We've got an integrator who fits out box plants, one site at a time, and wants an automatic stacker for corrugated carton sheets to stand behind the printing machine. Two people lift the sheets off by hand there today. Reckon on 60 a year. Sheets are 350 to 1,200 mm long in the running direction and 500 to 2,000 mm wide, arriving at up to 150 m/min, day and night. They leave over a thin delivery table: top 800 mm above the floor, 20 mm thick, 2,300 mm wide, sticking out 500 mm from the printing machine. It may hang over our machine.

We need a square pile on a standard 144 mm pallet, up to 1,500 mm above the floor with the pallet. A hand pallet truck takes it away over a flat floor, and the site won't allow a pit. Sheets keep coming during the pallet change, so the machine must hold up to 50 kg of them meanwhile. One operator should set a new sheet size in ten minutes without tools. Nothing that's raised may come down if the power goes or a part of the lift breaks.

The bay is 7.5 m long and 4.2 m wide, control panel included, with 3.3 m of headroom. Keep the machine under 2.1 tonnes so the site's forklift can handle it. There's 380 V three-phase, 3 kW for all motors together, and air at 6 bar. We're a steel fabrication shop: no dies or moulds for this quantity, and no mill that takes a long welded frame, so it has to work with frames as they come off the welding bench.

**Design reasoning**

**What the sheets and the site ask for**

The pile grows from 144 to 1,500 mm while the delivery table stays at 800 mm. Something must therefore move by well over a metre while sheets arrive. A full pile measures 2.0 x 1.2 x 1.36 m, or 3.3 m³. At about 130 kg/m³ that is some 420 kg. The sheets held during a pallet change are only 50 kg.

**Move the head, not the pile**

| Choice | Alternative | Why it loses |
|---|---|---|
| Pallet on the floor, collecting head climbs | Pallet on a sinking table | Needs a pit for a pallet truck to drive in level; carries 420 kg of board |
| Belt arm 3,500 mm long, up to 25° | Arm limited to 15° | 1,464 mm of rise / sin 15° = 5,660 mm; the machine grows to 8.8 m in a 7.5 m bay |
| Arm foot on a rolling trolley | Fixed foot | The arm or its belts would have to change length by 321 mm |
| Ram in each post, chain at 2:1 | Direct ram, 1,450 stroke | About 1,600 mm closed, so its rod end reaches 3.05 m, while the carriage ends at 2.58 m |
| Two rams in the posts | One in the middle | Stands in the path of sheets and pile |

The head hangs ahead of a two-post portal, so the pallet leaves forward. The head travels 1,450 mm. At the bottom its open catchers are 160 mm above the floor, 16 mm over the pallet. At the top the catchers clear a pile of 1,600 mm as they swing in.

**Getting under the delivery table**

The belts stand 853 mm high at the arm's foot, above the table. The infeed therefore falls 7° toward the printing machine, and its belts are about 720 mm high at the tail. The trolley shifts the infeed by 321 mm as the head climbs. With the table's edge set 4,090 mm from the portal's centre, it always lies over the infeed, at least 20 mm above the belts. A bare bar across the entry has its underside at 878 mm, so it limits a curled sheet to 78 mm above the table.

**Belts and arm**

Nine main belts and eight infeed belts between them share one 120 mm drive roller. A 1.5 kW motor at 1,420 rpm drives it 3:1 by chain: 473 rpm x π x 0.12 m = 178 m/min. An inverter sets the speed.

- Available: 10.1 N m x 3 x 0.96 = 29 N m, or 480 N at the belts.
- Needed: with 20 kg of board and 9 kg of upper belt strands, 83 N to lift the board up 25° (the belts' own strands balance) plus about 130 N of friction at 0.5.

The arm turns about the axes of the head and drive rollers, so lifting leaves belt length alone. Head plates slide in slots to tension the main belts without disturbing the chain. The head roller runs on the noses of the arm's trunnions. The belts' pull, 18 strands x 100 N = 1.8 kN, thus stays off the shaft that levels the lift.

Two 60 x 120 x 4 tubes carry the arm. With 350 kg spread over 3.5 m they sag about 2 mm.

**Lift**

The head, its sheets and the upper half of the arm weigh about 7 kN (estimate). At 2:1, each of the two 63 mm rams pushes 7 kN: 7,000 / 3,117 mm² = 2.2 MPa, against a 7 MPa relief valve. At the top of the lift the sheave's axis is 970 mm above the barrel's steady. As a cantilever of that length the 35 mm rod buckles at about 40 kN; relief gives 22 kN. The pump's 9.4 L/min lifts the head at 50 mm/s.

A rack on each post and a 35 mm cross shaft keep the sides level. The posts are not machined, so the pinions' teeth are cut 0.8 mm thin for backlash, and four of the eight guide rollers stand off by 0.8 mm.

A check valve holds the head without power. Burst valves sit on both rams. A load arrester rated 1,000 kg hangs over the far side. If the near chain breaks, the cross shaft carries that half: 3.5 kN x 45 mm = 157 N m, or 19 MPa in the plain shaft. The far ram then holds 14 kN, and its burst valve must shut before its oil lifts the freed near ram.

**Squaring the pile and changing size**

- **Backstop:** it rides on two 50 x 100 x 5 rails that run through the carriage, for sheets of 301 to 1,676 mm. Right out, 125 kg a rail, all taken at the rail's end 1.67 m beyond the front wheel, gives 2.05 kN m and about 60 MPa. The front catcher then sags by up to about 7 mm. Over the 511 mm wheel spacing, the tail pushes up with 4 kN, so the rear wheels are steel with lined bushes. The other wheels on these rails are nylon.
- **Side joggers:** they hang from a bridge on the same rails. A right and left screw sets sheet widths from 440 to 2,200 mm with the paddles closed. Each twin cylinder gives 2 x 804 mm² x 0.25 MPa = 400 N over 30 mm.
- **Settings:** handwheels and clamping levers, reached with the head down. The backstop moves 201 mm a turn.

**Catching sheets during a pallet change**

A flap under the backstop and one under the front wall swing in and form ledges of nearly 60 mm. Half of the 50 kg at a flap's tip, 245 N x 80 mm, plus the flap's own weight needs 23 N m. Two 32 mm cylinders give 27 N m at the worse flap, with the air at a full 6 bar and no friction. Trapped air would hold the flaps only until it leaks away, so each of the four catcher cylinders has a rod lock that a spring closes and air opens. A shuttle valve feeds the lock from whichever side of the cylinder has air. One second after a flap starts to swing in, the controller takes the current off its valve, which vents both sides. The locks shut before many sheets have gathered, and the load rests on steel and not on air. With locks rated 600 N, each flap is held by 2 x 600 N x 33 mm = 39 N m. To drop the sheets, the controller gives the cylinders air inward first and then outward, so that their restrictors brake the flaps. The locks make the cylinders 40 mm longer. The rear ones' upper eyes still end 8 mm below the photocell's bracket at its lowest setting.

**How the pieces are made**

At 60 a year, profiles come from laser, press brake and saw. Holes that must agree are made in jigs.

| Pieces | Material | Process |
|---|---|---|
| Posts | S235, 6 mm | Laser, fold, weld |
| Arm, rails, frames | S235 tube | Saw, drill, weld |
| Carriage, bridge and trolley plates | S235, 10 mm | Laser; holes in a jig |
| Guide strips, rail strips | S355 | Sawn flat bar |
| Trunnions, drive journals, pinions, steel wheels | C45 | Turned; pinions hobbed |
| Pulleys, light wheels, side pads | PA6 | Turned |
| Sheet deflectors | Spring steel | Laser, fold |
| Jogger paddles | Aluminium 5052 | Laser, fold |
| Slider gibs | Phosphor bronze | Sawn flat bar |
| Console case | DC01, 1.5 mm | Laser, fold, weld |

Bought: rams, power unit, leaf chains, racks, bearings, track rollers, belts, motors, cylinders, rod locks, valves and switchgear.

**Hoses and cables**

The ram barrels are fixed, so no oil hose moves. Eight air hoses, coiled wholly or in part, rise from the near post's foot to the head. The belt motor's cable hangs in a bow for the arm's swing. Power comes down the near post to the console.

**Assembly and service**

1. Build arm, rollers, trolley and carriage on trestles.
2. Lace the belts and close the chain and its case.
3. Add rails, backstop, bridge and catchers.
4. Close both side frames onto the carriage, then bolt in the cross members.
5. Hang the lift chains and the arrester, then fit hoses, cables and console.

Laced belts can be changed without removing a roller.

**Check against the brief**

| Target | Verdict |
|---|---|
| Sheets 350–1,200 x 500–2,000 mm | Settings met: 301–1,676 x 440–2,200 mm; passage under the bridge's cross shaft to be tested |
| 150 m/min | Belt speed met, 178 m/min; grip at 25°, which takes a friction above 0.47, to be tested |
| Pile 1,500 mm, 144 mm pallet, no pit | Met: 1,600 mm, if the head starts its rise early, as below; 16 mm over the pallet, about 9 mm with the rails right out |
| Square pile | To be tested |
| Delivery table | Met at both ends of the trolley's travel; 2,850 mm free between the entry bar's arms |
| Hold 50 kg | To be tested: the rod locks hold 39 against 23 N m, but long sheets sag between the ledges, by an amount still to be worked out for the weakest board |
| Size change in ten minutes, no tools | To be timed; going from 500 to 2,000 mm wide takes 150 turns |
| Nothing falls | Provided for on the lift, drop test to be done; provided for on the catchers by rod locks that shut without air or current, to be tested under load |
| 7.5 x 4.2 x 3.3 m | Met: 6.6 x 3.8 x 3.0 m, rails right out |
| 2.1 t | 1.8 t by estimate; to be weighed |
| 3 kW, 380 V, 6 bar | Met by rating: two 1.5 kW motors. The work takes 213 N x 2.5 m/s + 2.2 MPa x 157 cm³/s = 0.9 kW at the belts and in the oil, before the losses of chain and pump |
| Day and night running | To be tested, once the lives of bearings, chains and belts are worked out |
| No dies, moulds or frame milling | Met: no piece needs them. Fit as welded isn't shown: the side pads leave 1 mm a side, and the weld tolerances of portal and carriage must be added up against it before release |

Weak spots:

- Sheets must pass under the bridge's cross shaft. Spring deflectors turn them down, but the estimated gap at 1,200 mm is 70 mm for single-wall board and only 6 mm for triple-wall. For that board the deflectors' bend must be reworked before release.
- The head cannot follow the pile below 550 mm, so the first sheets fall up to about 400 mm further. If the paddles, which end 126 mm above the pallet, don't square them in trials, they must be made longer.
- Before the catchers can close over a full pile, the head must rise about 390 mm. That takes 8 s, and sheets still land on the old pile. At 150 m/min that can be 57 sheets of 350 mm, so the controller must start the rise that much earlier.

design.py (build123d, millimetres) builds the pieces and their assembly, and ends with product, the parts list, where each made piece names the folder of its shop programs. Its other words: bodies: what moves as one, the first standing still; joins: how the copies of a body hold; joints: a tree, each at 0 in the pose drawn; stops: copies that meet at the end of a range; loops: pins that close a linkage; couples: gears, screws, belts and cables; cables: drawn only; order: each copy with the way it comes from, and how far; show: about six seconds of the product at work; carries: the load of its use; yearly: how many are made in a year; spec: the ratings, loads, sizes and flows of such a product; drives: what moves each axis; tools: tool points with their payload; unit: two parts of one bought reducer or screw. Part 1 of 5:

FILE: design.py
"""Portal up-stacker for corrugated blanks: a belt arm feeds a collecting head that two rams lift up a portal."""
import math
from collections import defaultdict
from contextlib import contextmanager

from build123d import *

# Sheets run toward -x. Sizes across the machine count from its middle; s is -1 on the operator's side and +1 on the far side.

SIDES = (-1, 1)
CLEAR = {4: 4.5, 5: 5.5, 6: 6.6, 8: 9, 10: 11, 12: 13.5, 16: 17.5}  # ISO 273 clearance holes
PITCH = {4: 0.7, 5: 0.8, 6: 1, 8: 1.25, 10: 1.5, 12: 1.75, 16: 2, 20: 1.5, 24: 3}
HEXAGON = {6: (10, 4, 5.2), 8: (13, 5.3, 6.8), 10: (16, 6.4, 8.4), 12: (18, 7.5, 10.8), 16: (24, 10, 14.8), 20: (30, 12.5, 10)}  # flats, head, nut
WASHER = {6: (6.4, 12, 1.6), 10: (10.5, 20, 2), 12: (13, 24, 2.5), 16: (17, 30, 3)}  # ISO 7089
LOCK_NUT_H = {6: 7, 12: 14.4, 16: 19.6}  # pivots and chain anchors have lock nuts; all other threads but the settings get threadlocker
PLATE_T, THICK_T, CAP_T = 10, 20, 6
END_PLAY = 1  # at each side, where a welded width runs between two faces
CRUSH = {8: (14, 2.5), 10: (16, 2.5), 12: (20, 3), 16: (24, 3)}  # sleeves welded into a hollow section where a bolt passes through it
CRUSH_HOLE = {d: outside + 0.3 for d, (outside, _) in CRUSH.items()}
DOG_D, DOG_HOLE, LONG_DOG, SHORT_DOG = 5.5, 5.8, (16, 4.25), (10, 2.25)  # ISO 4028 M8: the screw's length and its dog's

# Portal
HEIGHT, HALF = 3000, 1575
POST_W, POST_D, POST_T, POST_LIP, POST_R = 230, 160, 6, 45, 8
POST_IN = HALF - POST_D
FOOT_T, POST_FOOT, PEDESTAL_FOOT, ANCHOR_EDGE = 15, (360, 300), (330, 260), 30
POST_L = HEIGHT - FOOT_T - CAP_T
STRIP, STRIP_Y, STRIP_Z = (10, 30), 1435, (170, 2900)
BEAM, BEAM_Z, BEAM_PLATE_H, BEAM_BOLTS = (150, 80, 5), (210, 2948), 100, (184, 50)  # walls and bolt circles
SIDE_RAIL, RAIL_PLATE_H, RAIL_BOLTS = (60, 120, 5), 200, 160
BASE_Y, BASE_Z, UPPER_Y, UPPER_Z = 1535, 145, 1485, 690
PEDESTAL, PEDESTAL_X, PEDESTAL_H = (200, 120, 6), 3580, 750
RAIL_X = (POST_W / 2 + PLATE_T, PEDESTAL_X - PEDESTAL[0] / 2)
BRACE, BRACE_Z, BRACE_ANGLE, BRACE_PLATE, BRACE_BOLTS = (30, 40, 3), 1560, 46, (-40, 120), (55, 95)
BRACE_SHOE, BRACE_SCREW = (-40, 75), 57  # from the brace's foot; the screw holds it in place for welding
CROSS_X, CROSS_PLATE_W, CROSS_BOLTS = 3380, 160, 116
SHELF, SHELF_T = (510, 610), PLATE_T

# Lift: a ram in each post pushes a sheave, and a leaf chain over it lifts the carriage twice as far
LIFT = (-830, 620)  # at the lower limit the open catchers are 16 above an EN 13698-1 pallet
RAM_Y, RAM_BORE, RAM_OD, RAM_ROD, RAM_STROKE = 1497, 63, 73, 35, 800
RAM_Z, RAM_L, RAM_ROD_L, RAM_BASE, RAM_BOLTS = 1000, 945, 935, (124, 72, 30), 96
STEADY_Z, SEAT_FRONT, BURST_VALVE, ANCHOR_H = 1850, 1461, (26, 57), 34  # the valve hangs under the seat, where a spanner reaches its hose
SHEAVE_Z, SHEAVE_D, SHEAVE_RIM, SHEAVE_W, SHEAVE_GROOVE, LEAF_D = 2525, 96, 130, 60, 22, 14
LEAF_R = (SHEAVE_D + LEAF_D) / 2
YOKE, YOKE_DROP, KEEPER_UP = (61, 60, 30), 100, 75  # the keeper shuts a slack chain in the sheave's groove
LUG, LUG_Z = (100, 52), 1400
LIFT_MODULE, LIFT_TEETH, LIFT_RACK, LIFT_RACK_L, LIFT_RACK_Y, LIFT_RACK_BELOW = 3, 30, 30, 2000, 1490, 111.5
LIFT_RACK_HOLES = [100 + 450 * k for k in range(5)]
BACKLASH, LIFT_BACKLASH, LEAD_IN, PIN_HOLE, SHAFT_HOLE = 0.2, 0.8, 0.5, 16.2, 62

# Carriage
PIVOT_X, PIVOT_Z = -187, 1634
LIFT_RACK_Z = PIVOT_Z - LIFT_RACK_BELOW * math.pi * LIFT_MODULE
PLATE_IN = 1395
PLATE_OUT = PLATE_IN + PLATE_T
CARRIAGE_X, CARRIAGE_Z = (-320, 315), (1270, 1960)
WHEEL_D, WHEEL_FLANGE, WHEEL_L, WHEEL_PIN, RAIL_GAP = 80, 104, 60, 28, 20
WHEEL_BUSH = (32, 50)  # in the steel wheels of the trolley and the carriage
FOLLOWER_D, FOLLOWER_W, FOLLOWER_STUD, FOLLOWER_SPACER, FOLLOWER_BOSS = 52, 24, 20, 18, 36  # CFH20 track roller, set onto its track by its eccentric stud, which is drawn concentric
GUIDE_X, GUIDE_Z = POST_W / 2 + STRIP[0] + FOLLOWER_D / 2 + 0.05, (1301, 1932)
GUIDE_PLAY = 0.8  # the overhang keeps two rollers on each post; the other two stand off by more than its width varies
PAD_D, PAD_H, PAD_SPIGOT, PAD_X, PAD_Z = 28, POST_IN - PLATE_OUT - END_PLAY, 16, 86, (1330, 1900)  # the post's lips keep them in
CARRIAGE_WHEELS = (-281, 230)
TIE_AT, TIE_D = (293, 1940), 30
DEFLECTOR, DEFLECTOR_RUNS, DEFLECTOR_BEND, DEFLECTORS = (50, 3), ((445, 30), (275, 8)), 15, 5  # length and slope to the knee and the tip, which hangs level with the belts' top
DEFLECTOR_CLAMP, DEFLECTOR_SCREWS = (60, 25), (-28, -48)
SHAFT_D, BEARING_OD, BEARING_W, SHAFT_END = 35, 72, 23, 1510  # 2207 self-aligning bearings, as the long shafts sag
NOSE_D, NOSE_BORE, NOSE_NECK, HEAD_BEARING_OD, HEAD_BEARING_W = 45, 39, 52, 75, 16  # the head roller runs on the trunnions in 6009 bearings, clear of the shaft
BEARING_FLOAT, DOWEL_D = 3, 5  # the drive roller's far bearing floats by this much each way
SLEEVE, BEARING_SEAT = (42, 3), BEARING_OD - 0.02  # N7 seats
TRUNNION_FLANGE, TRUNNION_BODY, TRUNNION_D, TRUNNION_BORE, TRUNNION_PCD = (116, 14), 84, 60, 44, 96
PINION_HUB = (55, 35)
CAP_R, CAP_L, CAP_SHEET, CAP_OPEN, CAP_FLAT, CAP_SCREWS, CAP_TAB = 70, 110, 2, 59, 52, 85, 20
PHOTOCELL_AT, JUNCTION_AT, JUNCTION_SCREWS = (-300, 1557), (135, 1647), 80  # only their screws are outside
PILE_TOP, LENS_DROP = 1380, 42
BRACKET_T, BRACKET_SET, CELL_BRACKET = 3, 35, (30, 55)  # each sensor sets by 35 up and down in a slot

# Belt arm: u runs from the head pivot down to the foot, v is square to the belts
ARM_L, FOOT_Z = 3500, 790
ARM_ANGLE = math.degrees(math.asin((PIVOT_Z - FOOT_Z) / ARM_L))
FOOT_X = PIVOT_X + ARM_L * math.cos(math.radians(ARM_ANGLE))
ARM_BEAM, ARM_IN, ARM_V, ARM_U = (60, 120, 4), 1240, -18, (110, 3400)
ARM_OUT, ARM_MIDDLE, ARM_TOP, ARM_UNDER = ARM_IN + ARM_BEAM[0], ARM_IN + ARM_BEAM[0] / 2, ARM_V + ARM_BEAM[1] / 2, ARM_V - ARM_BEAM[1] / 2
EYE_R, EYE_L, EYE_BUSH = 55, 350, 65
TAKE_UP_BOLTS, ARM_TAKE_UP, JACK_LUG, JACK_GAP = (190, 280), (-10, 40), (26, 40), 15  # at the head, so that the chain is left alone; 100 N a strand
TAKE_UP, INFEED_TAKE_UP = 20, (-10, 25)  # of the chain and of the infeed belts
ARM_CROSS, ARM_CROSS_U = (40, 80, 3), (350, 1150, 2000, 2850, 3370)
DECK, DECK_TOP, DECK_END = (50, 25, 2), 59, 80
ROLLER_D, BELT_W, BELT_T, BELT_PITCH, BELTS = 120, 60, 3, 280, 9
BELT_Y = [(k - (BELTS - 1) / 2) * BELT_PITCH for k in range(BELTS)]
INFEED_BELT_Y = [y + BELT_PITCH / 2 for y in BELT_Y[:-1]]
DEFLECTOR_Y = [(k - (DEFLECTORS - 1) / 2) * BELT_PITCH for k in range(DEFLECTORS)]
IDLER_TUBE, IDLER_END, HUB_L, HUB_SPIGOT = (90, 4), 1190, 40, 25
PULLEY_W, PULLEY_LIP, CROWN, CROWN_W = 72, (124, 4), 1, 24  # the crown keeps a belt in its track
DRIVE_WALL, DRIVE_END, STUB_D, STUB_IN, DISC_SPAN = 5, 1180, 40, 950, 200  # each journal is shrunk into two discs
DISC_D, DISC_SEAT, DISC_SEAT_L = 110.4, 39.6, DRIVE_END - STUB_IN  # the tube is honed and the journal ground to these sizes
RETURN_U, RETURN_BOLTS, RETURN_PLATE = (1025, 2330), (17, -28), (40, PLATE_T)  # the second roller keeps the belts off the motor
RETURN_D, RETURN_WALL, RETURN_AXLE = 60, 2, 17  # they run at 990 rpm and would whirl at 1650
RETURN_V, RETURN_END = -(ROLLER_D + RETURN_D) / 2 - BELT_T, ARM_IN - RETURN_PLATE[1]

# Belt drive: IEC 90L B5 motor and an 08B-1 chain, 15 to 45 teeth
CHAIN_PITCH, CHAIN_LINKS, CHAIN_TEETH, CHAIN_Y = 12.7, 164, (15, 45), -1205
CHAIN_ROLLER, CHAIN_INNER, CHAIN_W, CHAIN_H, TOOTH_W = 8.51, 7.75, 16, 11.8, 7.2  # ISO 606
CHAIN_R = [CHAIN_PITCH / 2 / math.sin(math.pi / n) for n in CHAIN_TEETH]
CHAIN_C = CHAIN_LINKS * CHAIN_PITCH / 2
for _ in range(9):  # the centre distance at which the chain closes
    CHAIN_LEAN = math.asin((CHAIN_R[0] - CHAIN_R[1]) / CHAIN_C)
    CHAIN_C = (CHAIN_LINKS - sum(CHAIN_TEETH) / 2 - (CHAIN_TEETH[0] - CHAIN_TEETH[1]) * CHAIN_LEAN / math.pi) * CHAIN_PITCH / 2 / math.cos(CHAIN_LEAN)
MOTOR_V, MOTOR_FACE, MOTOR_SPIGOT, MOTOR_PCD, MOTOR_SHAFT, MOTOR_RPM, MOTOR_TORQUE = -160, 1172, 130, 165, 24, 1420, 10.09
MOTOR_U = ARM_L - math.sqrt(CHAIN_C ** 2 - MOTOR_V ** 2)
CRADLE_W, CRADLE_V, CRADLE_BOLTS, CRADLE_BOLT_V, WEB_T = 220, (-250, 0), (-75, 15), -38, 8
WEB_TOP = ARM_UNDER - 6
KEY, KEY_Y, KEYWAY_DEPTH = (12, 8, 32), 1214, 5  # DIN 6885 A
GUARD_U, GUARD_T, GUARD_Y, GUARD_TOP, GUARD_SCREWS = (3150, 3650), 1.5, (1185, 1238, 1288), 114, (3170, 3270, 3370)
COVER_U, COVER_SCREWS, TRAY_U, TRAY_V, TRAY_SCREWS = 2610, (2640, 2880, 3120), 2600, -205, (2820, 3080, 3340)
GUARD_SPLIT, GUARD_GAP, BACK_U = (-50, -22), 3, 2745  # where the two halves of the chain case meet, inboard and outboard

# Trolley and infeed: lengths count from the drive roller. The tail slopes down, and travels with the trolley under the feeding machine's outlet
TROLLEY_IN = UPPER_Y - SIDE_RAIL[0] / 2 - RAIL_GAP - PLATE_T
TROLLEY_WHEELS, TROLLEY_UNDER = (-260, 112), (-130, UPPER_Z - SIDE_RAIL[1] / 2 - FOLLOWER_D / 2 - 0.05 - FOOT_Z)
TROLLEY_OUTLINE = [(-300, 45), (-300, -40), (-170, -225), (-90, -225), (350, -85), (360, 0), (70, 65), (-70, 65)]
INFEED_ANGLE, INFEED_RAIL, INFEED_U, INFEED_L, INFEED_BOLTS, BOX_L = 7, (40, 80, 3), (150, 1175), 1105, (200, 320), 140
INFEED_IN = TROLLEY_IN - INFEED_RAIL[0]
INFEED_CROSS, INFEED_CROSS_U, INFEED_CAP_T = (40, 60, 3), (400, 800), 8
HOLD_AT, HOLD_ANGLE, HOLD_L, HOLD_BAR, HOLD_BOLTS, HOLD_D = (890, -14), 40, 410, (30, 8), 30, 25

# Head rails and backstop
HEAD_RAIL, HEAD_RAIL_Z, HEAD_RAIL_X, RAIL_STOP_H = (50, 100, 5), 1782, (-880, 1354), 20
STOP_SCREW_UP, STOP_SCREW_L = 11, 25  # a wheel meets the tip of this screw at the end of the rail's travel
HEAD_RAIL_IN = PLATE_IN - RAIL_GAP - HEAD_RAIL[0]
RAIL_STRIP_T = 4  # the track rollers run on this strip under each rail
WHEEL_Z = HEAD_RAIL_Z + HEAD_RAIL[1] / 2 + WHEEL_D / 2
RAIL_UNDER = HEAD_RAIL_Z - HEAD_RAIL[1] / 2 - RAIL_STRIP_T
UNDER_Z = RAIL_UNDER - FOLLOWER_D / 2 - 0.05
SET_MODULE, SET_TEETH, SET_RACK, SET_RACK_L, SET_RACK_AHEAD, SET_X, SET_SHAFT = 2, 32, 20, 2000, 97.5, -195, 20
SET_RACK_X = SET_X - SET_RACK_AHEAD * math.pi * SET_MODULE
SET_RACK_HOLES, SET_RACK_SCREW = [60 + 375 * k for k in range(6)], 6
SET_Z = HEAD_RAIL_Z + HEAD_RAIL[1] / 2 - SET_MODULE + SET_MODULE * SET_TEETH / 2
SET_HUB, SET_WHEEL_Y, SET_SHAFT_END = (40, 22), 1750, 1440
SET_RATIO = 360 / (math.pi * SET_MODULE * SET_TEETH)
HANDWHEEL_D, HANDWHEEL_RIM, HANDWHEEL_HUB = 180, 18, (42, 36)
OVAL_BOLTS, SQUARE_BOLTS = 90, 64  # UCFL204 and UCF204
LOCK_X, BRIDGE_LOCK_X, LOCK_Z, LOCK_STUD, JAW_Z, JAW_LEG, JAW_SCREWS = 190, 60, 1748, 32, (1688, 1765), 22, (1700, 1720)  # on the far side
END_POST, END_POST_Z, END_SCREWS_X, END_SCREWS_Z, TAB_X, TAB_Z = (120, 80, 4), (1115, 1955), (-979, -901), (1743, 1780), (-995, -780), (1728, 1796)
END_POST_X = HEAD_RAIL_X[0] - END_POST[0] / 2
TOP_TUBE, BOTTOM_TUBE, END_TOP_Z = (50, 50, 3), (50, 100, 3), 1860  # sections
SLAT_D, SLAT_T, FACING_T = 20, 2, 3
END_SLAT_W, END_SLAT_Y, WALL_SLAT_W, WALL_SLAT_Y = 140, [450 * (k - 1.5) for k in range(4)], 100, [320 * (k - 2.5) for k in range(6)]
LEG, LEG_X, LEG_TOP, LEG_BOLTS = (50, 50, 4), -230, 1540, (1289, 1334)

# Catchers
FLAP, FLAP_END, FLAP_Z, FLAP_X, FLAP_DROP, FLAP_PIN = (40, 100, 2), 1322, 1070, {"front": -900, "rear": -255}, 30, 20
EAR_W, CRANK_R, CRANK_ANGLE, CRANK_ENDS, CRANK_IN = 44, 53, 45, (17, 11), FLAP_END + THICK_T + 2
AIR_PIVOT, AIR_LUG_H = {"front": (-823, 1440), "rear": (-300, 1442)}, 40
AIR_BORE, AIR_OD, AIR_CLOSED, AIR_STROKE, AIR_EYE_W, AIR_PIN, AIR_SPACER, AIR_PORTS = 32, 38, 332, 80, 16, 10, 12, (72, 218)
ROD_LOCK = (45, 70)  # width and length; a spring closes it and air opens it
AIR_Y = PLATE_IN - AIR_SPACER - AIR_EYE_W / 2 - 0.5

# Bridge and side joggers
BRIDGE_X, BRIDGE_W, BRIDGE_Z, BRIDGE_WHEELS, NOTCH_W = -521, 190, (1680, 2220), 71, 100
SCREW_Z, SCREW_D, SCREW_LEAD, SCREW_WHEEL_Y, SCREW_END = 2165, 28, 5, 1655, 1432  # Tr28 x 5, whose nuts pass over the 20 mm journals
SHAFT_BOSS = (34, 23)  # a cross shaft with a pinion on each rack keeps the bridge square, so that one lock holds both ends
BRIDGE_BEAM, BRIDGE_BEAMS, BRIDGE_BOLTS, PLUG_T, BEARING_PLATE = (40, 100, 4), 75, 66, 15, (108, 140)
SLIDER, SLIDER_L, SLIDER_BACK = (60, 120, 5), 200, 120
GIB, GIB_SCREWS, GIB_PLAY = (30, 4), 170, 0.05  # bronze gibs are set onto the beams
SLIDER_STUD, SLIDER_LOCK_UP, LOCK_BOSS, STOP_PIN = 25, 33, (22, 10), (6, 60)  # the lever bears next to the beam's corner
JOG_Y, JOG_RANGE, JOG_STROKE, JOG_Z, JOG_RODS, JOG_SCREWS = 640, (250, 1130), 30, 1235, 48, 24
HANGER_W, HANGER_T, HANGER_Z, HANGER_KNEE, HANGER_CRANK, HANGER_ANGLE, HANGER_GAP = 134, 6, 1100, 1420, 80, 30, 15
HANGER_Y = HANGER_GAP + HANGER_CRANK
RIB_T, RIB_D, RIB_ROOT, PADDLE_T, PADDLE_FLARE = 4, 35, 70, 5, 100
NUT_D, NUT_FLANGE, NUT_BOLTS = 40, (66, 8), 54
TWIN_BODY, TWIN_BORE, TWIN_ROD, TWIN_PORTS = (42, 96, 110), 32, 16, (45, 90)
SLIDER_STOPS = (JOG_RANGE[0] + HANGER_Y - SLIDER_BACK - STOP_PIN[0] / 2, JOG_RANGE[1] + HANGER_Y - SLIDER_BACK + SLIDER_L + STOP_PIN[0] / 2)

# Console: its sizes count from the floor under the middle of its front
CONSOLE_AT, CONSOLE_W, CONSOLE_D, CONSOLE_H, CONSOLE_FRONT, CONSOLE_SLOPE, CONSOLE_T = (345, -2100), 520, 280, 910, 765, 30, 1.5
CONSOLE_FEET, CONSOLE_FOOT_W = 55, (48, 70)
DOOR, DOOR_Z, DOOR_GAP, DOOR_LIP, DOOR_PIVOT = (456, 656), 406, 2, 20, 10
LATCH_X, LATCH_D, LATCH_SCREW, LATCH_H, WASHER_T, STOP_T = -183, 19, 32, 7, 1.6, 2
FAN_AT, FAN_HOLE, VENT, VENT_PITCH, VENTS, VENT_Z = (120, 200), 92, (60, 6), 20, 21, 830
FASCIA, FASCIA_AT = (476, 240), 145
COLUMNS = [-25 + 75 * k for k in range(4)]
CONTROLS = {  # along the front, and up the slope
    "Green button": [(-177, 70), (COLUMNS[1], 215)], "Red button": [(-119, 70), (COLUMNS[1], 70)],
    "Signal lamp": [(COLUMNS[0], 215), (COLUMNS[3], 215)], "Emergency stop": [(COLUMNS[3], 70)],
    "Selector": [(COLUMNS[0], 70), (COLUMNS[2], 70), (COLUMNS[2], 215), (COLUMNS[3], 150)]}
CONTROL_D, KEYPAD, KEYPAD_AT = 22, (74, 112), (-148, 172)
PANEL, PANEL_T, PANEL_Z, PANEL_BOSS, PANEL_SCREWS = (430, 600), 4, 410, (16, 20), (390, 560)
DIN_L, DIN_X, DIN_Z, DIN_SCREWS = 250, 70, (190, 20, -150), 230  # EN 60715 rail 35 x 7.5
INVERTER, INVERTER_AT, INVERTER_SCREWS = (100, 180, 140), (-135, 140), (84, 166)
GLAND_X, GLAND_Z, GLAND_D = [-210 + 60 * k for k in range(8)], 90, 20
SHELL_EARTH, DOOR_EARTH, POST_EARTH = (140, 150), (170, 200), (1485, 300)  # each has a screw of its own

# Services
DUCT, DUCT_X, DUCT_Z, BASE_DUCT, BASE_DUCT_X, CROSS_DUCT_Y = 35, 86, (150, 2550), 30, (220, 3300), (-1440, 850)
TANK, TANK_AT, TANK_BOLTS = (360, 420, 220), (3130, 1180), (400, 340)
AIR_VALVE_AT, AIR_VALVE_SCREWS, BASE_DUCT_Y, MOTOR_TIE_X = (3590, 615), 44, -BASE_Y - 8, 2260
ISLAND_X, ISLAND_SCREWS, VALVE_X, VALVE_PORTS, FILTER_X, FILTER_SCREWS = 480, 110, (-28, 0, 28), (-5, -30), 680, 44
VALVE_HALF, COIL_L = 39, 34
SUPPLY_Z, SUPPLY_BOX, SUPPLY_SCREWS, SUPPLY_GLANDS = 2600, (56, 114, 34), 90, 32
SWITCH_Y, SWITCH_SCREWS = 1472, 30  # a guide roller's rim reaches a switch well before the rams bottom
SWITCH_OFF, SWITCH_WEB, SWITCH_FOOT = 25, 1500, 1525  # the bracket holds the sensing face 27 from the guide strip
SWITCH_Z = [z + lift + i * (FOLLOWER_D / 2 - 4) for i, z, lift in zip(SIDES, GUIDE_Z, LIFT)]
ARRESTER_Y, ARRESTER_D, ARRESTER_W, ARRESTER_DROP = 1330, 150, 60, 140
ARRESTER_EYE, TONGUE_R, TONGUE_T = 23, 18, 8
HANG_BOLT, HANG_HOLE, HANG_PLAY, HANG_FLANK = 12, 12.5, 0.5, 30  # the lock nut leaves the tongue free
ROPE_D, ROPE_OFFSET, ROPE_GUIDE, ROPE_HOLE_Z = 7, 60, 70, CARRIAGE_Z[1] - 22  # the rope breaks at five times the head's weight
SHACKLE_D, SHACKLE_PIN, SHACKLE_JAW, SHACKLE_L = 13, 16, 20, 41
SHACKLE_EYE, SHACKLE_CROWN = SHACKLE_D + 1, SHACKLE_PIN / 2 + SHACKLE_L + SHACKLE_D / 2

X, Y, Z = Vector(1, 0, 0), Vector(0, 1, 0), Vector(0, 0, 1)
UP = (Align.CENTER, Align.CENTER, Align.MIN)
DOWN = (Align.CENTER, Align.CENTER, Align.MAX)


def sin(angle):
    return math.sin(math.radians(angle))


def cos(angle):
    return math.cos(math.radians(angle))


def at(origin, z_dir=Z, x_dir=None):
    """A place: where a piece's origin lies and which way its z and x point."""
    return Plane(origin, x_dir=x_dir or (Y if abs(Vector(z_dir).X) > 0.9 else X), z_dir=z_dir).location


def grid(w, h, x=0, y=0):
    """The corners of a rectangle about (x, y); two points if a side is 0."""
    return sorted({(x + i * w / 2, y + k * h / 2) for i in SIDES for k in SIDES})


def circle_of(d, x=0, y=0):
    """Four points at 45 degrees on a bolt circle."""
    return grid(d * cos(45), d * cos(45), x, y)


def holes(d, *spots):
    """Round holes in the open sketch."""
    with Locations(*spots):
        Circle(d / 2, mode=Mode.SUBTRACT)


def rectangle(x0, x1, y0, y1, radius=0, mode=Mode.ADD):
    """A rectangle between these edges in the open sketch."""
    with Locations(((x0 + x1) / 2, (y0 + y1) / 2)):
        RectangleRounded(x1 - x0, y1 - y0, radius, mode=mode) if radius else Rectangle(x1 - x0, y1 - y0, mode=mode)


def block(x0, x1, y0, y1, z0, z1, mode=Mode.ADD):
    """A block between these faces in the open part."""
    with Locations(((x0 + x1) / 2, (y0 + y1) / 2, (z0 + z1) / 2)):
        Box(abs(x1 - x0), abs(y1 - y0), abs(z1 - z0), mode=mode)


def boss(d, length, *starts, way=Z, mode=Mode.ADD):
    """Round bosses on the open part."""
    with Locations(*[at(start, way) for start in starts]):
        Cylinder(d / 2, length, align=UP, mode=mode)


def bore(d, depth, *starts, way=Z):
    """Holes in the open part."""
    boss(d, depth, *starts, way=way, mode=Mode.SUBTRACT)


def blind_thread(d, depth, start, way):
    """A tapped hole in the open part, drilled three pitches deeper than its thread."""
    bore(d, depth, start, way=way)
    bore(round(d - PITCH[d], 1), depth + 3 * PITCH[d], start, way=way)


def hollow(w, h, wall):
    """The section of a cold-formed rectangular tube."""
    with BuildSketch() as section:
        RectangleRounded(w, h, 2 * wall)
        RectangleRounded(w - 2 * wall, h - 2 * wall, wall, mode=Mode.SUBTRACT)
    return section.sketch


def outline(points, radii=0):
    """A polygon with rounded corners: one radius for all, or one for each."""
    radii = radii if isinstance(radii, list) else [radii] * len(points)
    with BuildSketch() as shape:
        clockwise = sum(a[0] * b[1] - b[0] * a[1] for a, b in zip(points, [*points[1:], points[0]])) < 0
        Polygon(*(points[::-1] if clockwise else points), align=None)
        for point, radius in zip(points, radii):
            if radius:
                fillet(shape.vertices().sort_by_distance((*point, 0))[0], radius)
    return shape.sketch


def folded(line, t, r):
    """The section of a folded sheet: the metal lies left of the line, and each bend has the inside radius r."""
    ways = [(Vector(b) - Vector(a)).normalized() for a, b in zip(line, line[1:])]
    lefts = [Z.cross(way) for way in ways]
    shifts = [lefts[0], *((a + b) / (1 + a.dot(b)) for a, b in zip(lefts, lefts[1:])), lefts[-1]]
    other = [tuple(Vector(point) + shift * t)[:2] for point, shift in zip(line, shifts)]
    turns_left = [a.cross(b).Z > 0 for a, b in zip(ways, ways[1:])]
    return outline([*line, *other[::-1]], [0, *(r + t * left for left in turns_left), 0, 0, *(r + t * (not left) for left in turns_left[::-1]), 0])


def spun(*points, edge=LEAD_IN):
    """Half the section of a turned piece from (diameter, z) corners, anticlockwise; outside corners are chamfered."""
    corners, section = [Vector(d / 2, z) for d, z in points], []
    for before, corner, after in zip([corners[-1], *corners], corners, [*corners[1:], corners[0]]):
        come, go = (corner - before).normalized(), (after - corner).normalized()
        section += [corner - come * edge, corner + go * edge] if edge and corner.X and come.cross(go).Z > 0.99 else [corner]
    return Plane.XZ * outline([(p.X, p.Y) for p in section])


def gear_section(module, teeth, backlash):
    """A 20 degree involute spur gear with a tooth on +x."""
    pitch = module * teeth / 2
    base, tip, root = pitch * cos(20), pitch + module, pitch - 1.25 * module

    def flank(r, side, tooth):
        involute = [math.tan(a) - a for a in (math.radians(20), math.acos(min(base / r, 1)))]
        angle = 2 * math.pi * tooth / teeth + side * ((math.pi * module - 2 * backlash) / 4 / pitch + involute[0] - involute[1])
        return r * math.cos(angle), r * math.sin(angle)

    low = max(base, root + 0.2 * module)
    with BuildSketch() as gear:
        with BuildLine():
            for k in range(teeth):
                ThreePointArc(flank(low, -1, k), flank(pitch, -1, k), flank(tip, -1, k))
                RadiusArc(flank(tip, -1, k), flank(tip, 1, k), -tip)
                ThreePointArc(flank(tip, 1, k), flank(pitch, 1, k), flank(low, 1, k))
                Polyline(flank(low, 1, k), flank(root, 1, k), flank(root, -1, k + 1), flank(low, -1, k + 1))
        make_face()
    return gear.sketch


# Plain pieces that come in several sizes

def tube(section, length):
    with BuildPart() as piece:
        extrude(hollow(*section), length)
    return piece.part


def round_tube(d, wall, length):
    with BuildPart() as piece:
        Cylinder(d / 2, length, align=UP)
        bore(d - 2 * wall, length, (0, 0, 0))
    return piece.part


def plate(w, h, t, radius, *patterns):
    """A rectangular plate about its middle; each pattern is a hole size and its spots."""
    with BuildPart() as piece:
        with BuildSketch():
            RectangleRounded(w, h, radius)
            for d, spots in patterns:
                holes(d, *spots)
        extrude(amount=t)
    return piece.part


def ring(d, hole, length):
    with BuildPart() as piece:
        revolve(spun((hole, 0), (d, 0), (d, length), (hole, length)), Axis.Z)
    return piece.part


def shoulder_pin(d, length, head, thread, tail):
    """The shoulder lies on z = 0, with the journal and head above it and the threaded tail below."""
    with BuildPart() as pin:
        revolve(spun((0, -tail), (thread, -tail), (thread, 0), (d - 0.08, 0), (d - 0.08, length), (head[0], length), (head[0], length + head[1]), (0, length + head[1]), edge=0.4), Axis.Z)
    return pin.part


def tapped_bar(d, length, thread):
    with BuildPart() as bar:
        Cylinder(d / 2, length, align=UP)
        blind_thread(thread, 2.5 * thread, (0, 0, 0), Z)
        blind_thread(thread, 2.5 * thread, (0, 0, length), -Z)
    return bar.part


# Portal and side frames

def post_holes(s):
    """Holes of a post as (size, mouth, way): z counts from its foot plate and y from the machine's middle."""
    x = POST_W / 2
    found = [(CLEAR[10], (bx, s * POST_IN, bz - FOOT_T), s * Y) for z in BEAM_Z for bx, bz in grid(*BEAM_BOLTS, y=z)]
    found += [(CLEAR[12], (x, s * y, z - FOOT_T), -X) for y, z in grid(0, RAIL_BOLTS, BASE_Y, BASE_Z) + grid(0, RAIL_BOLTS, UPPER_Y, UPPER_Z)]
    found += [(CLEAR[12], (x, s * UPPER_Y, BRACE_Z + z - FOOT_T), -X) for z in BRACE_BOLTS]
    found += [(CLEAR[8], (-x, s * LIFT_RACK_Y, LIFT_RACK_Z + z - FOOT_T), X) for z in LIFT_RACK_HOLES]
    if s < 0:
        found += [(6, (x, s * POST_EARTH[0], POST_EARTH[1] - FOOT_T), -X)]
        return found + [(5, (x, s * y, z - FOOT_T), -X) for y, z in grid(0, SUPPLY_SCREWS, UPPER_Y, SUPPLY_Z)]
    return found + [(5, (x, y, z - FOOT_T), -X) for height in SWITCH_Z for y, z in grid(0, SWITCH_SCREWS, SWITCH_FOOT, height)]


def post(s):
    x, lip = POST_W / 2, POST_W / 2 - POST_LIP
    line = [(lip, POST_IN), (x, POST_IN), (x, HALF), (-x, HALF), (-x, POST_IN), (-lip, POST_IN)]
    with BuildPart() as channel:
        extrude(folded([(s * a, s * b) for a, b in line], POST_T, POST_R), POST_L)
        for d, mouth, way in post_holes(s):
            bore(d, POST_T, mouth, way=way)
    return channel.part


def make_near_post():
    return post(-1)


def make_far_post():
    return post(1)


def foot(w, h):
    return plate(w, h, FOOT_T, 5, (18, grid(w - 2 * ANCHOR_EDGE, h - 2 * ANCHOR_EDGE)))  # for the site's M16 floor anchors


def make_post_foot():
    return foot(*POST_FOOT)


def make_post_cap():
    return plate(POST_W, POST_D, CAP_T, POST_R + POST_T)


def make_guide_strip():
    with BuildPart() as strip:
        Box(*STRIP, STRIP_Z[1] - STRIP_Z[0], align=UP)
    return strip.part


def post_shelf():
    """The outline of a plate inside a post, about the ram; the carriage's lug passes in front of it."""
    x, back, front = POST_W / 2 - POST_T - 0.3, HALF - POST_T - RAM_Y, SEAT_FRONT - RAM_Y
    return outline([(-x, front), (x, front), (x, back), (-x, back)], [2, 2, POST_R + 2, POST_R + 2])


def make_ram_seat():
    with BuildPart() as seat:
        with BuildSketch():
            add(post_shelf())
            holes(CLEAR[12], *grid(RAM_BOLTS, 0))
            notch = BURST_VALVE[0] / 2 + 3
            rectangle(-notch, notch, -RAM_OD, notch, notch - 1, Mode.SUBTRACT)  # the ram's valve slides into it
        extrude(amount=FOOT_T)
    return seat.part


def make_ram_steady():
    with BuildPart() as steady:
        with BuildSketch():
            add(post_shelf())
            holes(RAM_OD + 1, (0, 0))
            rectangle(-(RAM_OD + 1) / 2, (RAM_OD + 1) / 2, -RAM_OD, 0, mode=Mode.SUBTRACT)
            holes(CLEAR[12], (0, LEAF_R))  # the chain's fixed end, fitted before the ram
        extrude(amount=FOOT_T)
    return steady.part


def make_portal_beam():
    return tube(BEAM, 2 * (POST_IN - PLATE_T))


def make_arrester_lug():
    """Its nose is round about the bolt, so that the arrester's bail swings past it."""
    apex = TONGUE_R / sin(HANG_FLANK)
    half = (ARRESTER_EYE + apex) * sin(HANG_FLANK) / cos(HANG_FLANK)
    with BuildPart() as lug:
        with BuildSketch():
            add(outline([(0, -apex), (half, ARRESTER_EYE), (-half, ARRESTER_EYE)], [TONGUE_R, 0, 0]))
            holes(HANG_HOLE, (0, 0))
        extrude(amount=PLATE_T)
    return lug.part


def make_beam_plate():
    return plate(POST_W, BEAM_PLATE_H, PLATE_T, 3, (CLEAR[10], grid(*BEAM_BOLTS)))


def make_switch_bracket():
    """x counts from the post's face, y is the machine's and z is up."""
    face, slot = SWITCH_OFF - BRACKET_T, SWITCH_SCREWS + 2 * BRACKET_SET
    with BuildPart() as bracket:
        extrude(folded([(0, SWITCH_FOOT + 20), (0, SWITCH_WEB), (face, SWITCH_WEB), (face, SWITCH_Y - 15)], BRACKET_T, BRACKET_T), slot / 2 + 15, both=True)
        with BuildSketch(Plane.YZ):
            with Locations((SWITCH_FOOT, 0)):
                SlotCenterToCenter(slot, CLEAR[5], rotation=90)
        extrude(amount=BRACKET_T, mode=Mode.SUBTRACT)
        bore(5, BRACKET_T, *[(face, y, z) for y, z in grid(0, SWITCH_SCREWS, SWITCH_Y)], way=X)
    return bracket.part


def base_rail(*tapped):
    w, _, wall = SIDE_RAIL
    with BuildPart() as rail:
        extrude(hollow(*SIDE_RAIL), RAIL_X[1] - RAIL_X[0])
        bore(CRUSH_HOLE[12], w, *[(-w / 2, 0, x - RAIL_X[0]) for x, _ in grid(CROSS_BOLTS, 0, CROSS_X)], way=X)
        for x, up in tapped:
            bore(5, wall, (-w / 2, up, x - RAIL_X[0]), way=X)
    return rail.part


def make_near_base_rail():
    return base_rail(*grid(ISLAND_SCREWS, 0, ISLAND_X), *grid(FILTER_SCREWS, 0, FILTER_X, 40))


def make_far_base_rail():
    return base_rail()


def make_upper_rail():
    with BuildPart() as rail:
        extrude(hollow(*SIDE_RAIL), RAIL_X[1] - RAIL_X[0])
        bore(8, SIDE_RAIL[2], (0, SIDE_RAIL[1] / 2, BRACE_L * cos(BRACE_ANGLE) + BRACE_SCREW), way=-Y)
    return rail.part


def make_rail_plate():
    return plate(SIDE_RAIL[0], RAIL_PLATE_H, PLATE_T, 3, (CLEAR[12], grid(0, RAIL_BOLTS)))


BRACE_L = (BRACE_Z - UPPER_Z - SIDE_RAIL[1] / 2 - PLATE_T) / sin(BRACE_ANGLE)


def make_brace():
    with BuildPart() as brace:
        extrude(Plane.XY.offset(-BRACE[0]) * hollow(*BRACE), BRACE_L + 2 * BRACE[0])
        split(bisect_by=Plane((0, 0, 0), z_dir=(sin(BRACE_ANGLE), 0, cos(BRACE_ANGLE))), keep=Keep.TOP)
        split(bisect_by=Plane((0, 0, BRACE_L), z_dir=(-cos(BRACE_ANGLE), 0, sin(BRACE_ANGLE))), keep=Keep.BOTTOM)
    return brace.part


def make_brace_shoe():
    with BuildPart() as shoe:
        with BuildSketch():
            rectangle(*BRACE_SHOE, -BRACE[1] / 2 - 5, BRACE[1] / 2 + 5, 3)
            holes(CLEAR[8], (BRACE_SCREW, 0))
        extrude(amount=PLATE_T)
    return shoe.part


def make_brace_plate():
    with BuildPart() as piece:
        with BuildSketch():
            rectangle(-SIDE_RAIL[0] / 2, SIDE_RAIL[0] / 2, *BRACE_PLATE, 3)
            holes(CLEAR[12], *[(0, z) for z in BRACE_BOLTS])
        extrude(amount=PLATE_T)
    return piece.part


def pedestal(*tapped):
    with BuildPart() as leg:
        extrude(hollow(*PEDESTAL), PEDESTAL_H - FOOT_T - CAP_T)
        for x, z in tapped:
            bore(6, PEDESTAL[2], (x - PEDESTAL_X, -PEDESTAL[1] / 2, z - FOOT_T), way=Y)
    return leg.part


def make_near_pedestal():
    return pedestal(*grid(AIR_VALVE_SCREWS, 0, *AIR_VALVE_AT))


def make_far_pedestal():
    return pedestal()


def make_pedestal_foot():
    return foot(*PEDESTAL_FOOT)


def make_pedestal_cap():
    return plate(*PEDESTAL[:2], CAP_T, 2 * PEDESTAL[2])


CROSS_END = BASE_Y - SIDE_RAIL[0] / 2 - PLATE_T


def make_cross_member():
    return tube(SIDE_RAIL, 2 * CROSS_END)


def make_cross_plate():
    return plate(CROSS_PLATE_W, SIDE_RAIL[1], PLATE_T, 3, (CLEAR[12], grid(CROSS_BOLTS, 0)))


SHELF_AT = (CROSS_X + SIDE_RAIL[0] / 2 - SHELF[0] / 2, BASE_Y + 20 - SHELF[1] / 2)


def make_pump_shelf():
    return plate(*SHELF, SHELF_T, 10, (10, grid(*TANK_BOLTS, TANK_AT[0] - SHELF_AT[0], TANK_AT[1] - SHELF_AT[1])))


# Lift

def make_yoke_block():
    with BuildPart() as piece:
        Box(*YOKE, align=UP)
        bore(24, YOKE[2], (0, 0, 0))
    return piece.part


def yoke_cheek(hole):
    half, top = YOKE[1] / 2, KEEPER_UP + 13
    with BuildPart() as cheek:
        with BuildSketch():
            add(outline([(-half, -YOKE_DROP), (half, -YOKE_DROP), (half, half), (12, top), (-12, top), (-half, half)], [0, 0, 20, 8, 8, 20]))
            holes(hole, (0, 0))
            holes(CLEAR[8], (0, KEEPER_UP))
        extrude(amount=PLATE_T)
    return cheek.part


def make_chain_keeper():
    return round_tube(*CRUSH[8], YOKE[0])


def make_yoke_head_cheek():
    return yoke_cheek(25)


def make_yoke_nut_cheek():
    return yoke_cheek(PIN_HOLE)


def make_sheave():
    a, b = (SHEAVE_W - SHEAVE_GROOVE) / 2, (SHEAVE_W + SHEAVE_GROOVE) / 2
    with BuildPart() as sheave:
        revolve(spun((28, 0), (50, 0), (50, a - 6), (SHEAVE_RIM, a - 6), (SHEAVE_RIM, a), (SHEAVE_D, a), (SHEAVE_D, b), (SHEAVE_RIM, b), (SHEAVE_RIM, b + 6),
                     (50, b + 6), (50, SHEAVE_W), (28, SHEAVE_W), edge=0), Axis.Z)
    return sheave.part


def make_sheave_pin():
    return shoulder_pin(25, YOKE[0] + PLATE_T + 0.2, (34, 8), 16, 32)


def pinion_blank(module, teeth, width, hub, shaft):
    tip = module * (teeth + 2)
    with BuildPart() as blank:
        revolve(spun((shaft, 0), (hub[0], 0), (hub[0], hub[1]), (tip, hub[1]), (tip, hub[1] + width), (shaft, hub[1] + width)), Axis.Z)
    return blank.part


def pinion(module, teeth, width, hub, shaft, pin, backlash):
    with BuildPart() as gear:
        add(pinion_blank(module, teeth, width, hub, shaft))
        extrude(gear_section(module, teeth, backlash), hub[1] + width, mode=Mode.INTERSECT)
        bore(pin, hub[0], (-hub[0] / 2, 0, hub[1] / 2), way=X)
    return gear.part


LIFT_PINION = (LIFT_MODULE, LIFT_TEETH, LIFT_RACK, PINION_HUB, SHAFT_D + 0.03)
SET_PINION = (SET_MODULE, SET_TEETH, SET_RACK - 2, SET_HUB, SET_SHAFT + 0.03)
LIFT_HUB_Y = LIFT_RACK_Y - LIFT_RACK / 2 - PINION_HUB[1]
SET_HUB_Y = HEAD_RAIL_IN - SET_RACK - SET_HUB[1]


def make_lift_pinion():
    return pinion(*LIFT_PINION, 8, LIFT_BACKLASH)


def make_sync_shaft():
    with BuildPart() as shaft:
        Cylinder(SHAFT_D / 2, 2 * SHAFT_END)
        chamfer(shaft.edges().filter_by(GeomType.CIRCLE), LEAD_IN)
        bore(8, SHAFT_D, *[(-SHAFT_D / 2, 0, s * (LIFT_HUB_Y + PINION_HUB[1] / 2)) for s in SIDES], way=X)
    return shaft.part


IDLER_OUT = IDLER_END + HUB_L


def make_outer_sleeve():
    return round_tube(*SLEEVE, LIFT_HUB_Y - PLATE_IN - END_PLAY)


def make_tail_sleeve():
    return round_tube(*SLEEVE, INFEED_IN - IDLER_OUT - END_PLAY)


def make_cap_shell():
    with BuildPart() as shell:
        with BuildSketch():
            Circle(CAP_R + CAP_SHEET)
            Circle(CAP_R, mode=Mode.SUBTRACT)
            Polygon((0, 0), (3 * CAP_R * cos(CAP_OPEN), -3 * CAP_R * sin(CAP_OPEN)), (3 * CAP_R * cos(CAP_OPEN), 3 * CAP_R * sin(CAP_OPEN)), align=None, mode=Mode.SUBTRACT)
        extrude(amount=CAP_L)
    return shell.part


def make_cap_lid():
    with BuildPart() as lid:
        with BuildSketch():
            Circle(CAP_R + CAP_SHEET)
            rectangle(CAP_FLAT, 2 * CAP_R, -CAP_R, CAP_R, mode=Mode.SUBTRACT)
        extrude(amount=CAP_SHEET)
    return lid.part


def make_cap_tab():
    with BuildPart() as tab:
        with BuildSketch():
            rectangle(-CAP_TAB / 2, CAP_TAB / 2, CAP_R + CAP_SHEET - CAP_SCREWS, 0)
            Circle(CAP_TAB / 2)
            holes(CLEAR[6], (0, 0))
        extrude(amount=CAP_SHEET)
    return tab.part


# Carriage

GUIDES = [(i * (GUIDE_X + GUIDE_PLAY * (i != bears)), z) for i in SIDES for bears, z in zip(SIDES, GUIDE_Z)]
PADS = [(i * PAD_X, z) for i in SIDES for z in PAD_Z]


def lock_holes(x):
    """The holes that a plate has for a lock jaw and its lever."""
    return (18, [(x, LOCK_Z)]), (CLEAR[8], [(x, z) for z in JAW_SCREWS])


def carriage_plate(*own):
    """Its sizes are the machine's x and z."""
    with BuildPart() as piece:
        with BuildSketch():
            rectangle(*CARRIAGE_X, *CARRIAGE_Z, 10)
            holes(SHAFT_HOLE, (PIVOT_X, PIVOT_Z))
            holes(CLEAR[8], *circle_of(TRUNNION_PCD, PIVOT_X, PIVOT_Z))
            holes(DOWEL_D, *grid(0, TRUNNION_PCD, PIVOT_X, PIVOT_Z))
            holes(6, *grid(0, 2 * CAP_SCREWS, PIVOT_X, PIVOT_Z))
            holes(FOLLOWER_STUD, *GUIDES, *[(x, UNDER_Z) for x in CARRIAGE_WHEELS])
            holes(PIN_HOLE, *[(x, WHEEL_Z) for x in CARRIAGE_WHEELS])
            holes(PAD_SPIGOT, *PADS)
            holes(SET_SHAFT + 10, (SET_X, SET_Z))
            holes(10, *grid(0, OVAL_BOLTS, SET_X, SET_Z))
            holes(CLEAR[10], TIE_AT, *[(LEG_X, z) for z in LEG_BOLTS])
            holes(CLEAR[6], AIR_PIVOT["rear"])
            for d, spots in own:
                holes(d, *spots)
        extrude(amount=PLATE_T)
    return piece.part


def make_near_carriage_plate():
    return carriage_plate((CLEAR[6], [PHOTOCELL_AT, *grid(JUNCTION_SCREWS, 0, *JUNCTION_AT)]))


def make_far_carriage_plate():
    return carriage_plate(*lock_holes(LOCK_X), (SHACKLE_PIN + 1, [(0, ROPE_HOLE_Z)]))


def make_chain_lug():
    return plate(*LUG, THICK_T, 2, (CLEAR[12], [(0, RAM_Y - LEAF_R - PLATE_OUT - LUG[1] / 2)]))


def make_side_pad():
    with BuildPart() as pad:
        revolve(spun((0, 1 - PLATE_T), (PAD_SPIGOT + 0.08, 1 - PLATE_T), (PAD_SPIGOT + 0.08, 0), (PAD_D, 0), (PAD_D, PAD_H), (0, PAD_H), edge=0.8), Axis.Z)
    return pad.part


def make_follower_spacer():
    """It is welded to its plate and reamed with it, to seat the plain shank of a track roller's stud."""
    return round_tube(FOLLOWER_BOSS, (FOLLOWER_BOSS - FOLLOWER_STUD) / 2, FOLLOWER_SPACER)


def rail_wheel(hole):
    flange, hub = (RAIL_GAP - 9, RAIL_GAP - END_PLAY), WHEEL_PIN + 22
    with BuildPart() as wheel:
        revolve(spun((hole, 0.4), (hub, 0.4), (hub, flange[0]), (WHEEL_FLANGE, flange[0]), (WHEEL_FLANGE, flange[1]), (WHEEL_D - 0.1, flange[1]),
                     (WHEEL_D - 0.1, WHEEL_L), (hole, WHEEL_L), edge=0.8), Axis.Z)
    return wheel.part


def make_flanged_wheel():
    """Cast nylon, which runs on its pin without a bush."""
    return rail_wheel(WHEEL_PIN + 0.15)


def make_trolley_wheel():
    """Steel with a bush, as the overhung infeed or the overhung head rails bear on it day and night"""
    return rail_wheel(WHEEL_BUSH[0])


def make_wheel_pin():
    return shoulder_pin(WHEEL_PIN, WHEEL_L + 0.4, (38, 6), 16, 32)


def make_tie_rod():
    return tapped_bar(TIE_D, 2 * PLATE_IN, 10)


def make_deflector_clamp():
    """The tie rod passes through its origin; a set screw holds it at the deflector's slope."""
    front, half = DEFLECTOR_CLAMP
    with BuildPart() as clamp:
        with BuildSketch():
            rectangle(-front, half, -half, half, 4)
            holes(TIE_D, (0, 0))
        extrude(amount=THICK_T)
        bore(8, half, (half, 0, THICK_T / 2), way=-X)
        for x in DEFLECTOR_SCREWS:
            blind_thread(6, 16, (x, half, THICK_T / 2), -Y)
    return clamp.part

def make_deflector():
    """A spring strip that turns the blanks down as they leave the head roller, so that they pass under the bridge shaft; it lies as its clamp does."""
    (w, t), top, ((long, steep), (short, flat)) = DEFLECTOR, DEFLECTOR_CLAMP[1], DEFLECTOR_RUNS
    tip = (-long - short * cos(steep - flat), top + short * sin(steep - flat))
    with BuildPart() as strip:
        extrude(folded([tip, (-long, top), (0, top)], t, DEFLECTOR_BEND), w / 2, both=True)
        bore(CLEAR[6], t, *[(x, top, 0) for x in DEFLECTOR_SCREWS], way=Y)
    return strip.part


def make_photocell_bracket():
    """x counts inward from the carriage plate and y is the height; it reaches round the catcher's cylinder."""
    (w, step), screw, cell = CELL_BRACKET, PHOTOCELL_AT[1], PILE_TOP + LENS_DROP
    knee = screw - BRACKET_SET - 25
    with BuildPart() as bracket:
        extrude(folded([(0, screw + BRACKET_SET + 12), (0, knee), (step, knee), (step, cell - 20)], BRACKET_T, BRACKET_T), w / 2, both=True)
        with BuildSketch(Plane.YZ):
            with Locations((screw, 0)):
                SlotCenterToCenter(2 * BRACKET_SET, CLEAR[6])
        extrude(amount=BRACKET_T, mode=Mode.SUBTRACT)
        bore(CLEAR[6], BRACKET_T, (step, cell, 0), way=X)
    return bracket.part


def trunnion(plate_face, seat, depth, hole, nose=()):
    """Bolted to a plate at z = 0; the arm turns on its journal, and the shaft that runs through it has a 2207 bearing in its flange."""
    tip, journal = plate_face - ARM_OUT, TRUNNION_D - 0.15
    shoulder, end = tip - THICK_T - END_PLAY, nose[-1][1] if nose else tip
    d, t = TRUNNION_FLANGE
    with BuildPart() as piece:
        revolve(spun((seat, 0), (d, 0), (d, t), (TRUNNION_BODY, t), (TRUNNION_BODY, shoulder), (journal, shoulder), (journal, tip), *nose,
                     (hole, end), (hole, depth + 2), (SHAFT_HOLE, depth + 2), (SHAFT_HOLE, depth), (seat, depth)), Axis.Z)
        bore(8, t, *[(x, y, 0) for x, y in circle_of(TRUNNION_PCD)])
    return piece.part


def make_head_trunnion():
    """Its nose carries the head roller, so that the belts' pull goes straight into the arm; two dowels locate it."""
    tip, shoulder, seat = PLATE_IN - ARM_OUT, PLATE_IN - IDLER_OUT - END_PLAY, NOSE_D - 0.02
    end = shoulder + HEAD_BEARING_W + 3
    with BuildPart() as piece:
        add(trunnion(PLATE_IN, BEARING_SEAT, BEARING_W, NOSE_BORE, [(NOSE_NECK, tip), (NOSE_NECK, shoulder), (seat, shoulder), (seat, end)]))
        bore(DOWEL_D, TRUNNION_FLANGE[1], *[(x, y, 0) for x, y in grid(0, TRUNNION_PCD)])
    return piece.part


def make_foot_trunnion():
    """The bearing slides in its H7 seat."""
    return trunnion(TROLLEY_IN, BEARING_OD + 0.02, BEARING_W + 2 * BEARING_FLOAT, TRUNNION_BORE)


def make_locating_ring():
    """One on each side of the drive roller's near bearing keeps the sprockets in line."""
    with BuildPart() as piece:
        with BuildSketch():
            Circle(BEARING_OD / 2 - 0.2)
            holes(SHAFT_HOLE + 1, (0, 0))
        extrude(amount=BEARING_FLOAT)
    return piece.part


# Belt arm

def arm_beam_bolts():
    """(size, u, v) of the bolts through a side beam."""
    eyes = [(16, u, ARM_V) for back in TAKE_UP_BOLTS for u in (back, ARM_L - back)]
    return [*eyes, *[(12, MOTOR_U + u, CRADLE_BOLT_V) for u in CRADLE_BOLTS], *[(10, u, v) for u in RETURN_U for v in RETURN_BOLTS]]


def make_arm_beam():
    w, h, wall = ARM_BEAM
    with BuildPart() as beam:
        extrude(hollow(*ARM_BEAM), ARM_U[1] - ARM_U[0])
        for d, u, v in arm_beam_bolts():
            bore(CRUSH_HOLE[d], w, (-w / 2, v - ARM_V, u - ARM_U[0]), way=X)
        bore(4, wall, *[(0, h / 2, u - ARM_U[0]) for u in (*COVER_SCREWS, *GUARD_SCREWS)], way=-Y)
        bore(4, wall, *[(0, -h / 2, u - ARM_U[0]) for u in TRAY_SCREWS], way=Y)
    return beam.part


def make_take_up_sleeve():
    return round_tube(*CRUSH[16], ARM_BEAM[0])


def make_beam_sleeve():
    return round_tube(*CRUSH[12], ARM_BEAM[0])


def make_return_sleeve():
    return round_tube(*CRUSH[10], ARM_BEAM[0])


def make_arm_cross_tube():
    return tube(ARM_CROSS, 2 * ARM_IN)


def make_arm_deck_tube():
    return tube(DECK, ARM_L - 2 * DECK_END)


def arm_plate(way, take_up=None):
    with BuildPart() as piece:
        with BuildSketch():
            Circle(EYE_R)
            rectangle(*sorted((0, way * EYE_L)), -EYE_R, ARM_TOP - 8)
            holes(EYE_BUSH, (0, 0))
            if take_up:
                with Locations(*[(way * (u + sum(take_up) / 2), ARM_V) for u in TAKE_UP_BOLTS]):
                    SlotCenterToCenter(take_up[1] - take_up[0], CLEAR[16], mode=Mode.SUBTRACT)
            else:
                holes(CLEAR[16], *[(way * u, ARM_V) for u in TAKE_UP_BOLTS])
        extrude(amount=THICK_T)
    return piece.part


def make_arm_head_plate():
    return arm_plate(1, ARM_TAKE_UP)


def make_arm_foot_plate():
    return arm_plate(-1)


def make_jack_lug():
    return plate(*JACK_LUG, THICK_T, 1, (12, [(0, 0)]))


def make_return_bracket():
    with BuildPart() as bracket:
        with BuildSketch():
            rectangle(-RETURN_PLATE[0] / 2, RETURN_PLATE[0] / 2, RETURN_V - 20, RETURN_BOLTS[0] + 20, 8)
            holes(10, *[(0, v) for v in RETURN_BOLTS])
            holes(CLEAR[8], (0, RETURN_V))
        extrude(amount=RETURN_PLATE[1])
    return bracket.part


def make_idler_tube():
    """It has a hole for the dog of each pulley's screw, at the head and at the tail."""
    d, wall = IDLER_TUBE
    with BuildPart() as shell:
        add(round_tube(d, wall, 2 * IDLER_END))
        bore(DOG_HOLE, 2 * wall, *[(0, d / 2, IDLER_END + y) for y in BELT_Y + INFEED_BELT_Y], way=-Y)
    return shell.part


def roller_hub(seat, width):
    d, spigot = IDLER_TUBE[0], IDLER_TUBE[0] - 2 * IDLER_TUBE[1] - 0.8
    with BuildPart() as hub:
        revolve(spun((SHAFT_HOLE, -HUB_SPIGOT), (spigot, -HUB_SPIGOT), (spigot, 0), (d, 0), (d, HUB_L), (seat, HUB_L), (seat, HUB_L - width), (SHAFT_HOLE, HUB_L - width)), Axis.Z)
    return hub.part


def make_idler_hub():
    return roller_hub(BEARING_SEAT, BEARING_W)


def make_head_hub():
    return roller_hub(HEAD_BEARING_OD - 0.02, HEAD_BEARING_W)


def make_belt_pulley():
    half, hole, (rim, lip) = PULLEY_W / 2, IDLER_TUBE[0] + 0.3, PULLEY_LIP
    side = [(ROLLER_D, CROWN_W / 2), (ROLLER_D - CROWN, half - lip - 5), (ROLLER_D - CROWN, half - lip), (rim, half - lip), (rim, half), (hole, half)]
    with BuildPart() as pulley:
        revolve(spun(*[(d, -z) for d, z in side[::-1]], *side, edge=0), Axis.Z)
        bore(8, ROLLER_D, (0, 0, 0), way=X)
    return pulley.part


def make_drive_tube():
    with BuildPart() as shell:
        add(round_tube(ROLLER_D, DRIVE_WALL, 2 * DRIVE_END))
        bore(DISC_D, DISC_SEAT_L, (0, 0, 0), (0, 0, 2 * DRIVE_END - DISC_SEAT_L))
    return shell.part


def make_drive_disc():
    """Turned true in one setting, shrunk onto the journal and a push fit in the tube."""
    return ring(DISC_D - 0.08, DISC_SEAT - 0.06, THICK_T)


DRIVE_BEARING = TROLLEY_IN - BEARING_FLOAT - BEARING_W
JOURNAL_SEAT, JOURNAL_Z = SHAFT_D + 0.02, (DRIVE_BEARING - STUB_IN, DRIVE_BEARING + BEARING_W - STUB_IN)  # ground to m5


def journal_blank(seat):
    shoulder, end = JOURNAL_Z
    with BuildPart() as blank:
        revolve(spun((0, 0), (STUB_D, 0), (STUB_D, shoulder), (seat, shoulder), (seat, end), (0, end)), Axis.Z)
    return blank.part


def make_drive_journal():
    with BuildPart() as journal:
        add(journal_blank(JOURNAL_SEAT))
        add(round_tube(STUB_D + 2, (STUB_D + 2 - DISC_SEAT) / 2, DISC_SEAT_L), mode=Mode.SUBTRACT)
        with BuildSketch(Plane((STUB_D / 2 - KEYWAY_DEPTH, 0, KEY_Y - STUB_IN), x_dir=Z, z_dir=X)):
            SlotOverall(KEY[2], KEY[0])
        extrude(amount=KEYWAY_DEPTH, mode=Mode.SUBTRACT)
    return journal.part


def make_cradle_plate():
    with BuildPart() as piece:
        with BuildSketch():
            rectangle(-CRADLE_W / 2, CRADLE_W / 2, *CRADLE_V, 5)
            with Locations(*[(u, CRADLE_BOLT_V) for u in CRADLE_BOLTS]):
                SlotCenterToCenter(TAKE_UP, CLEAR[12], mode=Mode.SUBTRACT)  # tightens the chain
        extrude(amount=PLATE_T)
    return piece.part


def make_motor_plate():
    return plate(CRADLE_W, 200, PLATE_T, 10, (MOTOR_SPIGOT + 0.3, [(0, 0)]), (CLEAR[10], circle_of(MOTOR_PCD)))


WEB_L = ARM_OUT - MOTOR_FACE - PLATE_T
WEB_CORNER = (8 - CRADLE_W / 2, CRADLE_V[0] + 6)


def make_cradle_web():
    with BuildPart() as web:
        extrude(folded([(WEB_CORNER[0], WEB_TOP), WEB_CORNER, (CRADLE_W / 2 - 20, WEB_CORNER[1])], CAP_T, WEB_T), WEB_L)
    return web.part


def journal_room(u):
    """The notch by which a wall of the chain case comes down over the drive journal."""
    with BuildSketch() as room:
        with Locations((u, -STUB_D)):
            SlotCenterToCenter(2 * STUB_D, STUB_D + 2 * GUARD_GAP, rotation=90)
    return room.sketch


def side_wall(end, flange, way, edge):
    """Beyond the beam's end, cuts away the flange of the open part and carries its wall on to that edge; way leads from the flange into the wall."""
    outer, beyond, root = GUARD_Y[1], end - ARM_U[1] - 2 * GUARD_GAP, flange + way * 4 * GUARD_T
    block(outer - 1, GUARD_Y[2], flange, root, 0, beyond + 2 * GUARD_GAP, Mode.SUBTRACT)
    block(outer, outer + GUARD_T, root, edge, 0, beyond)
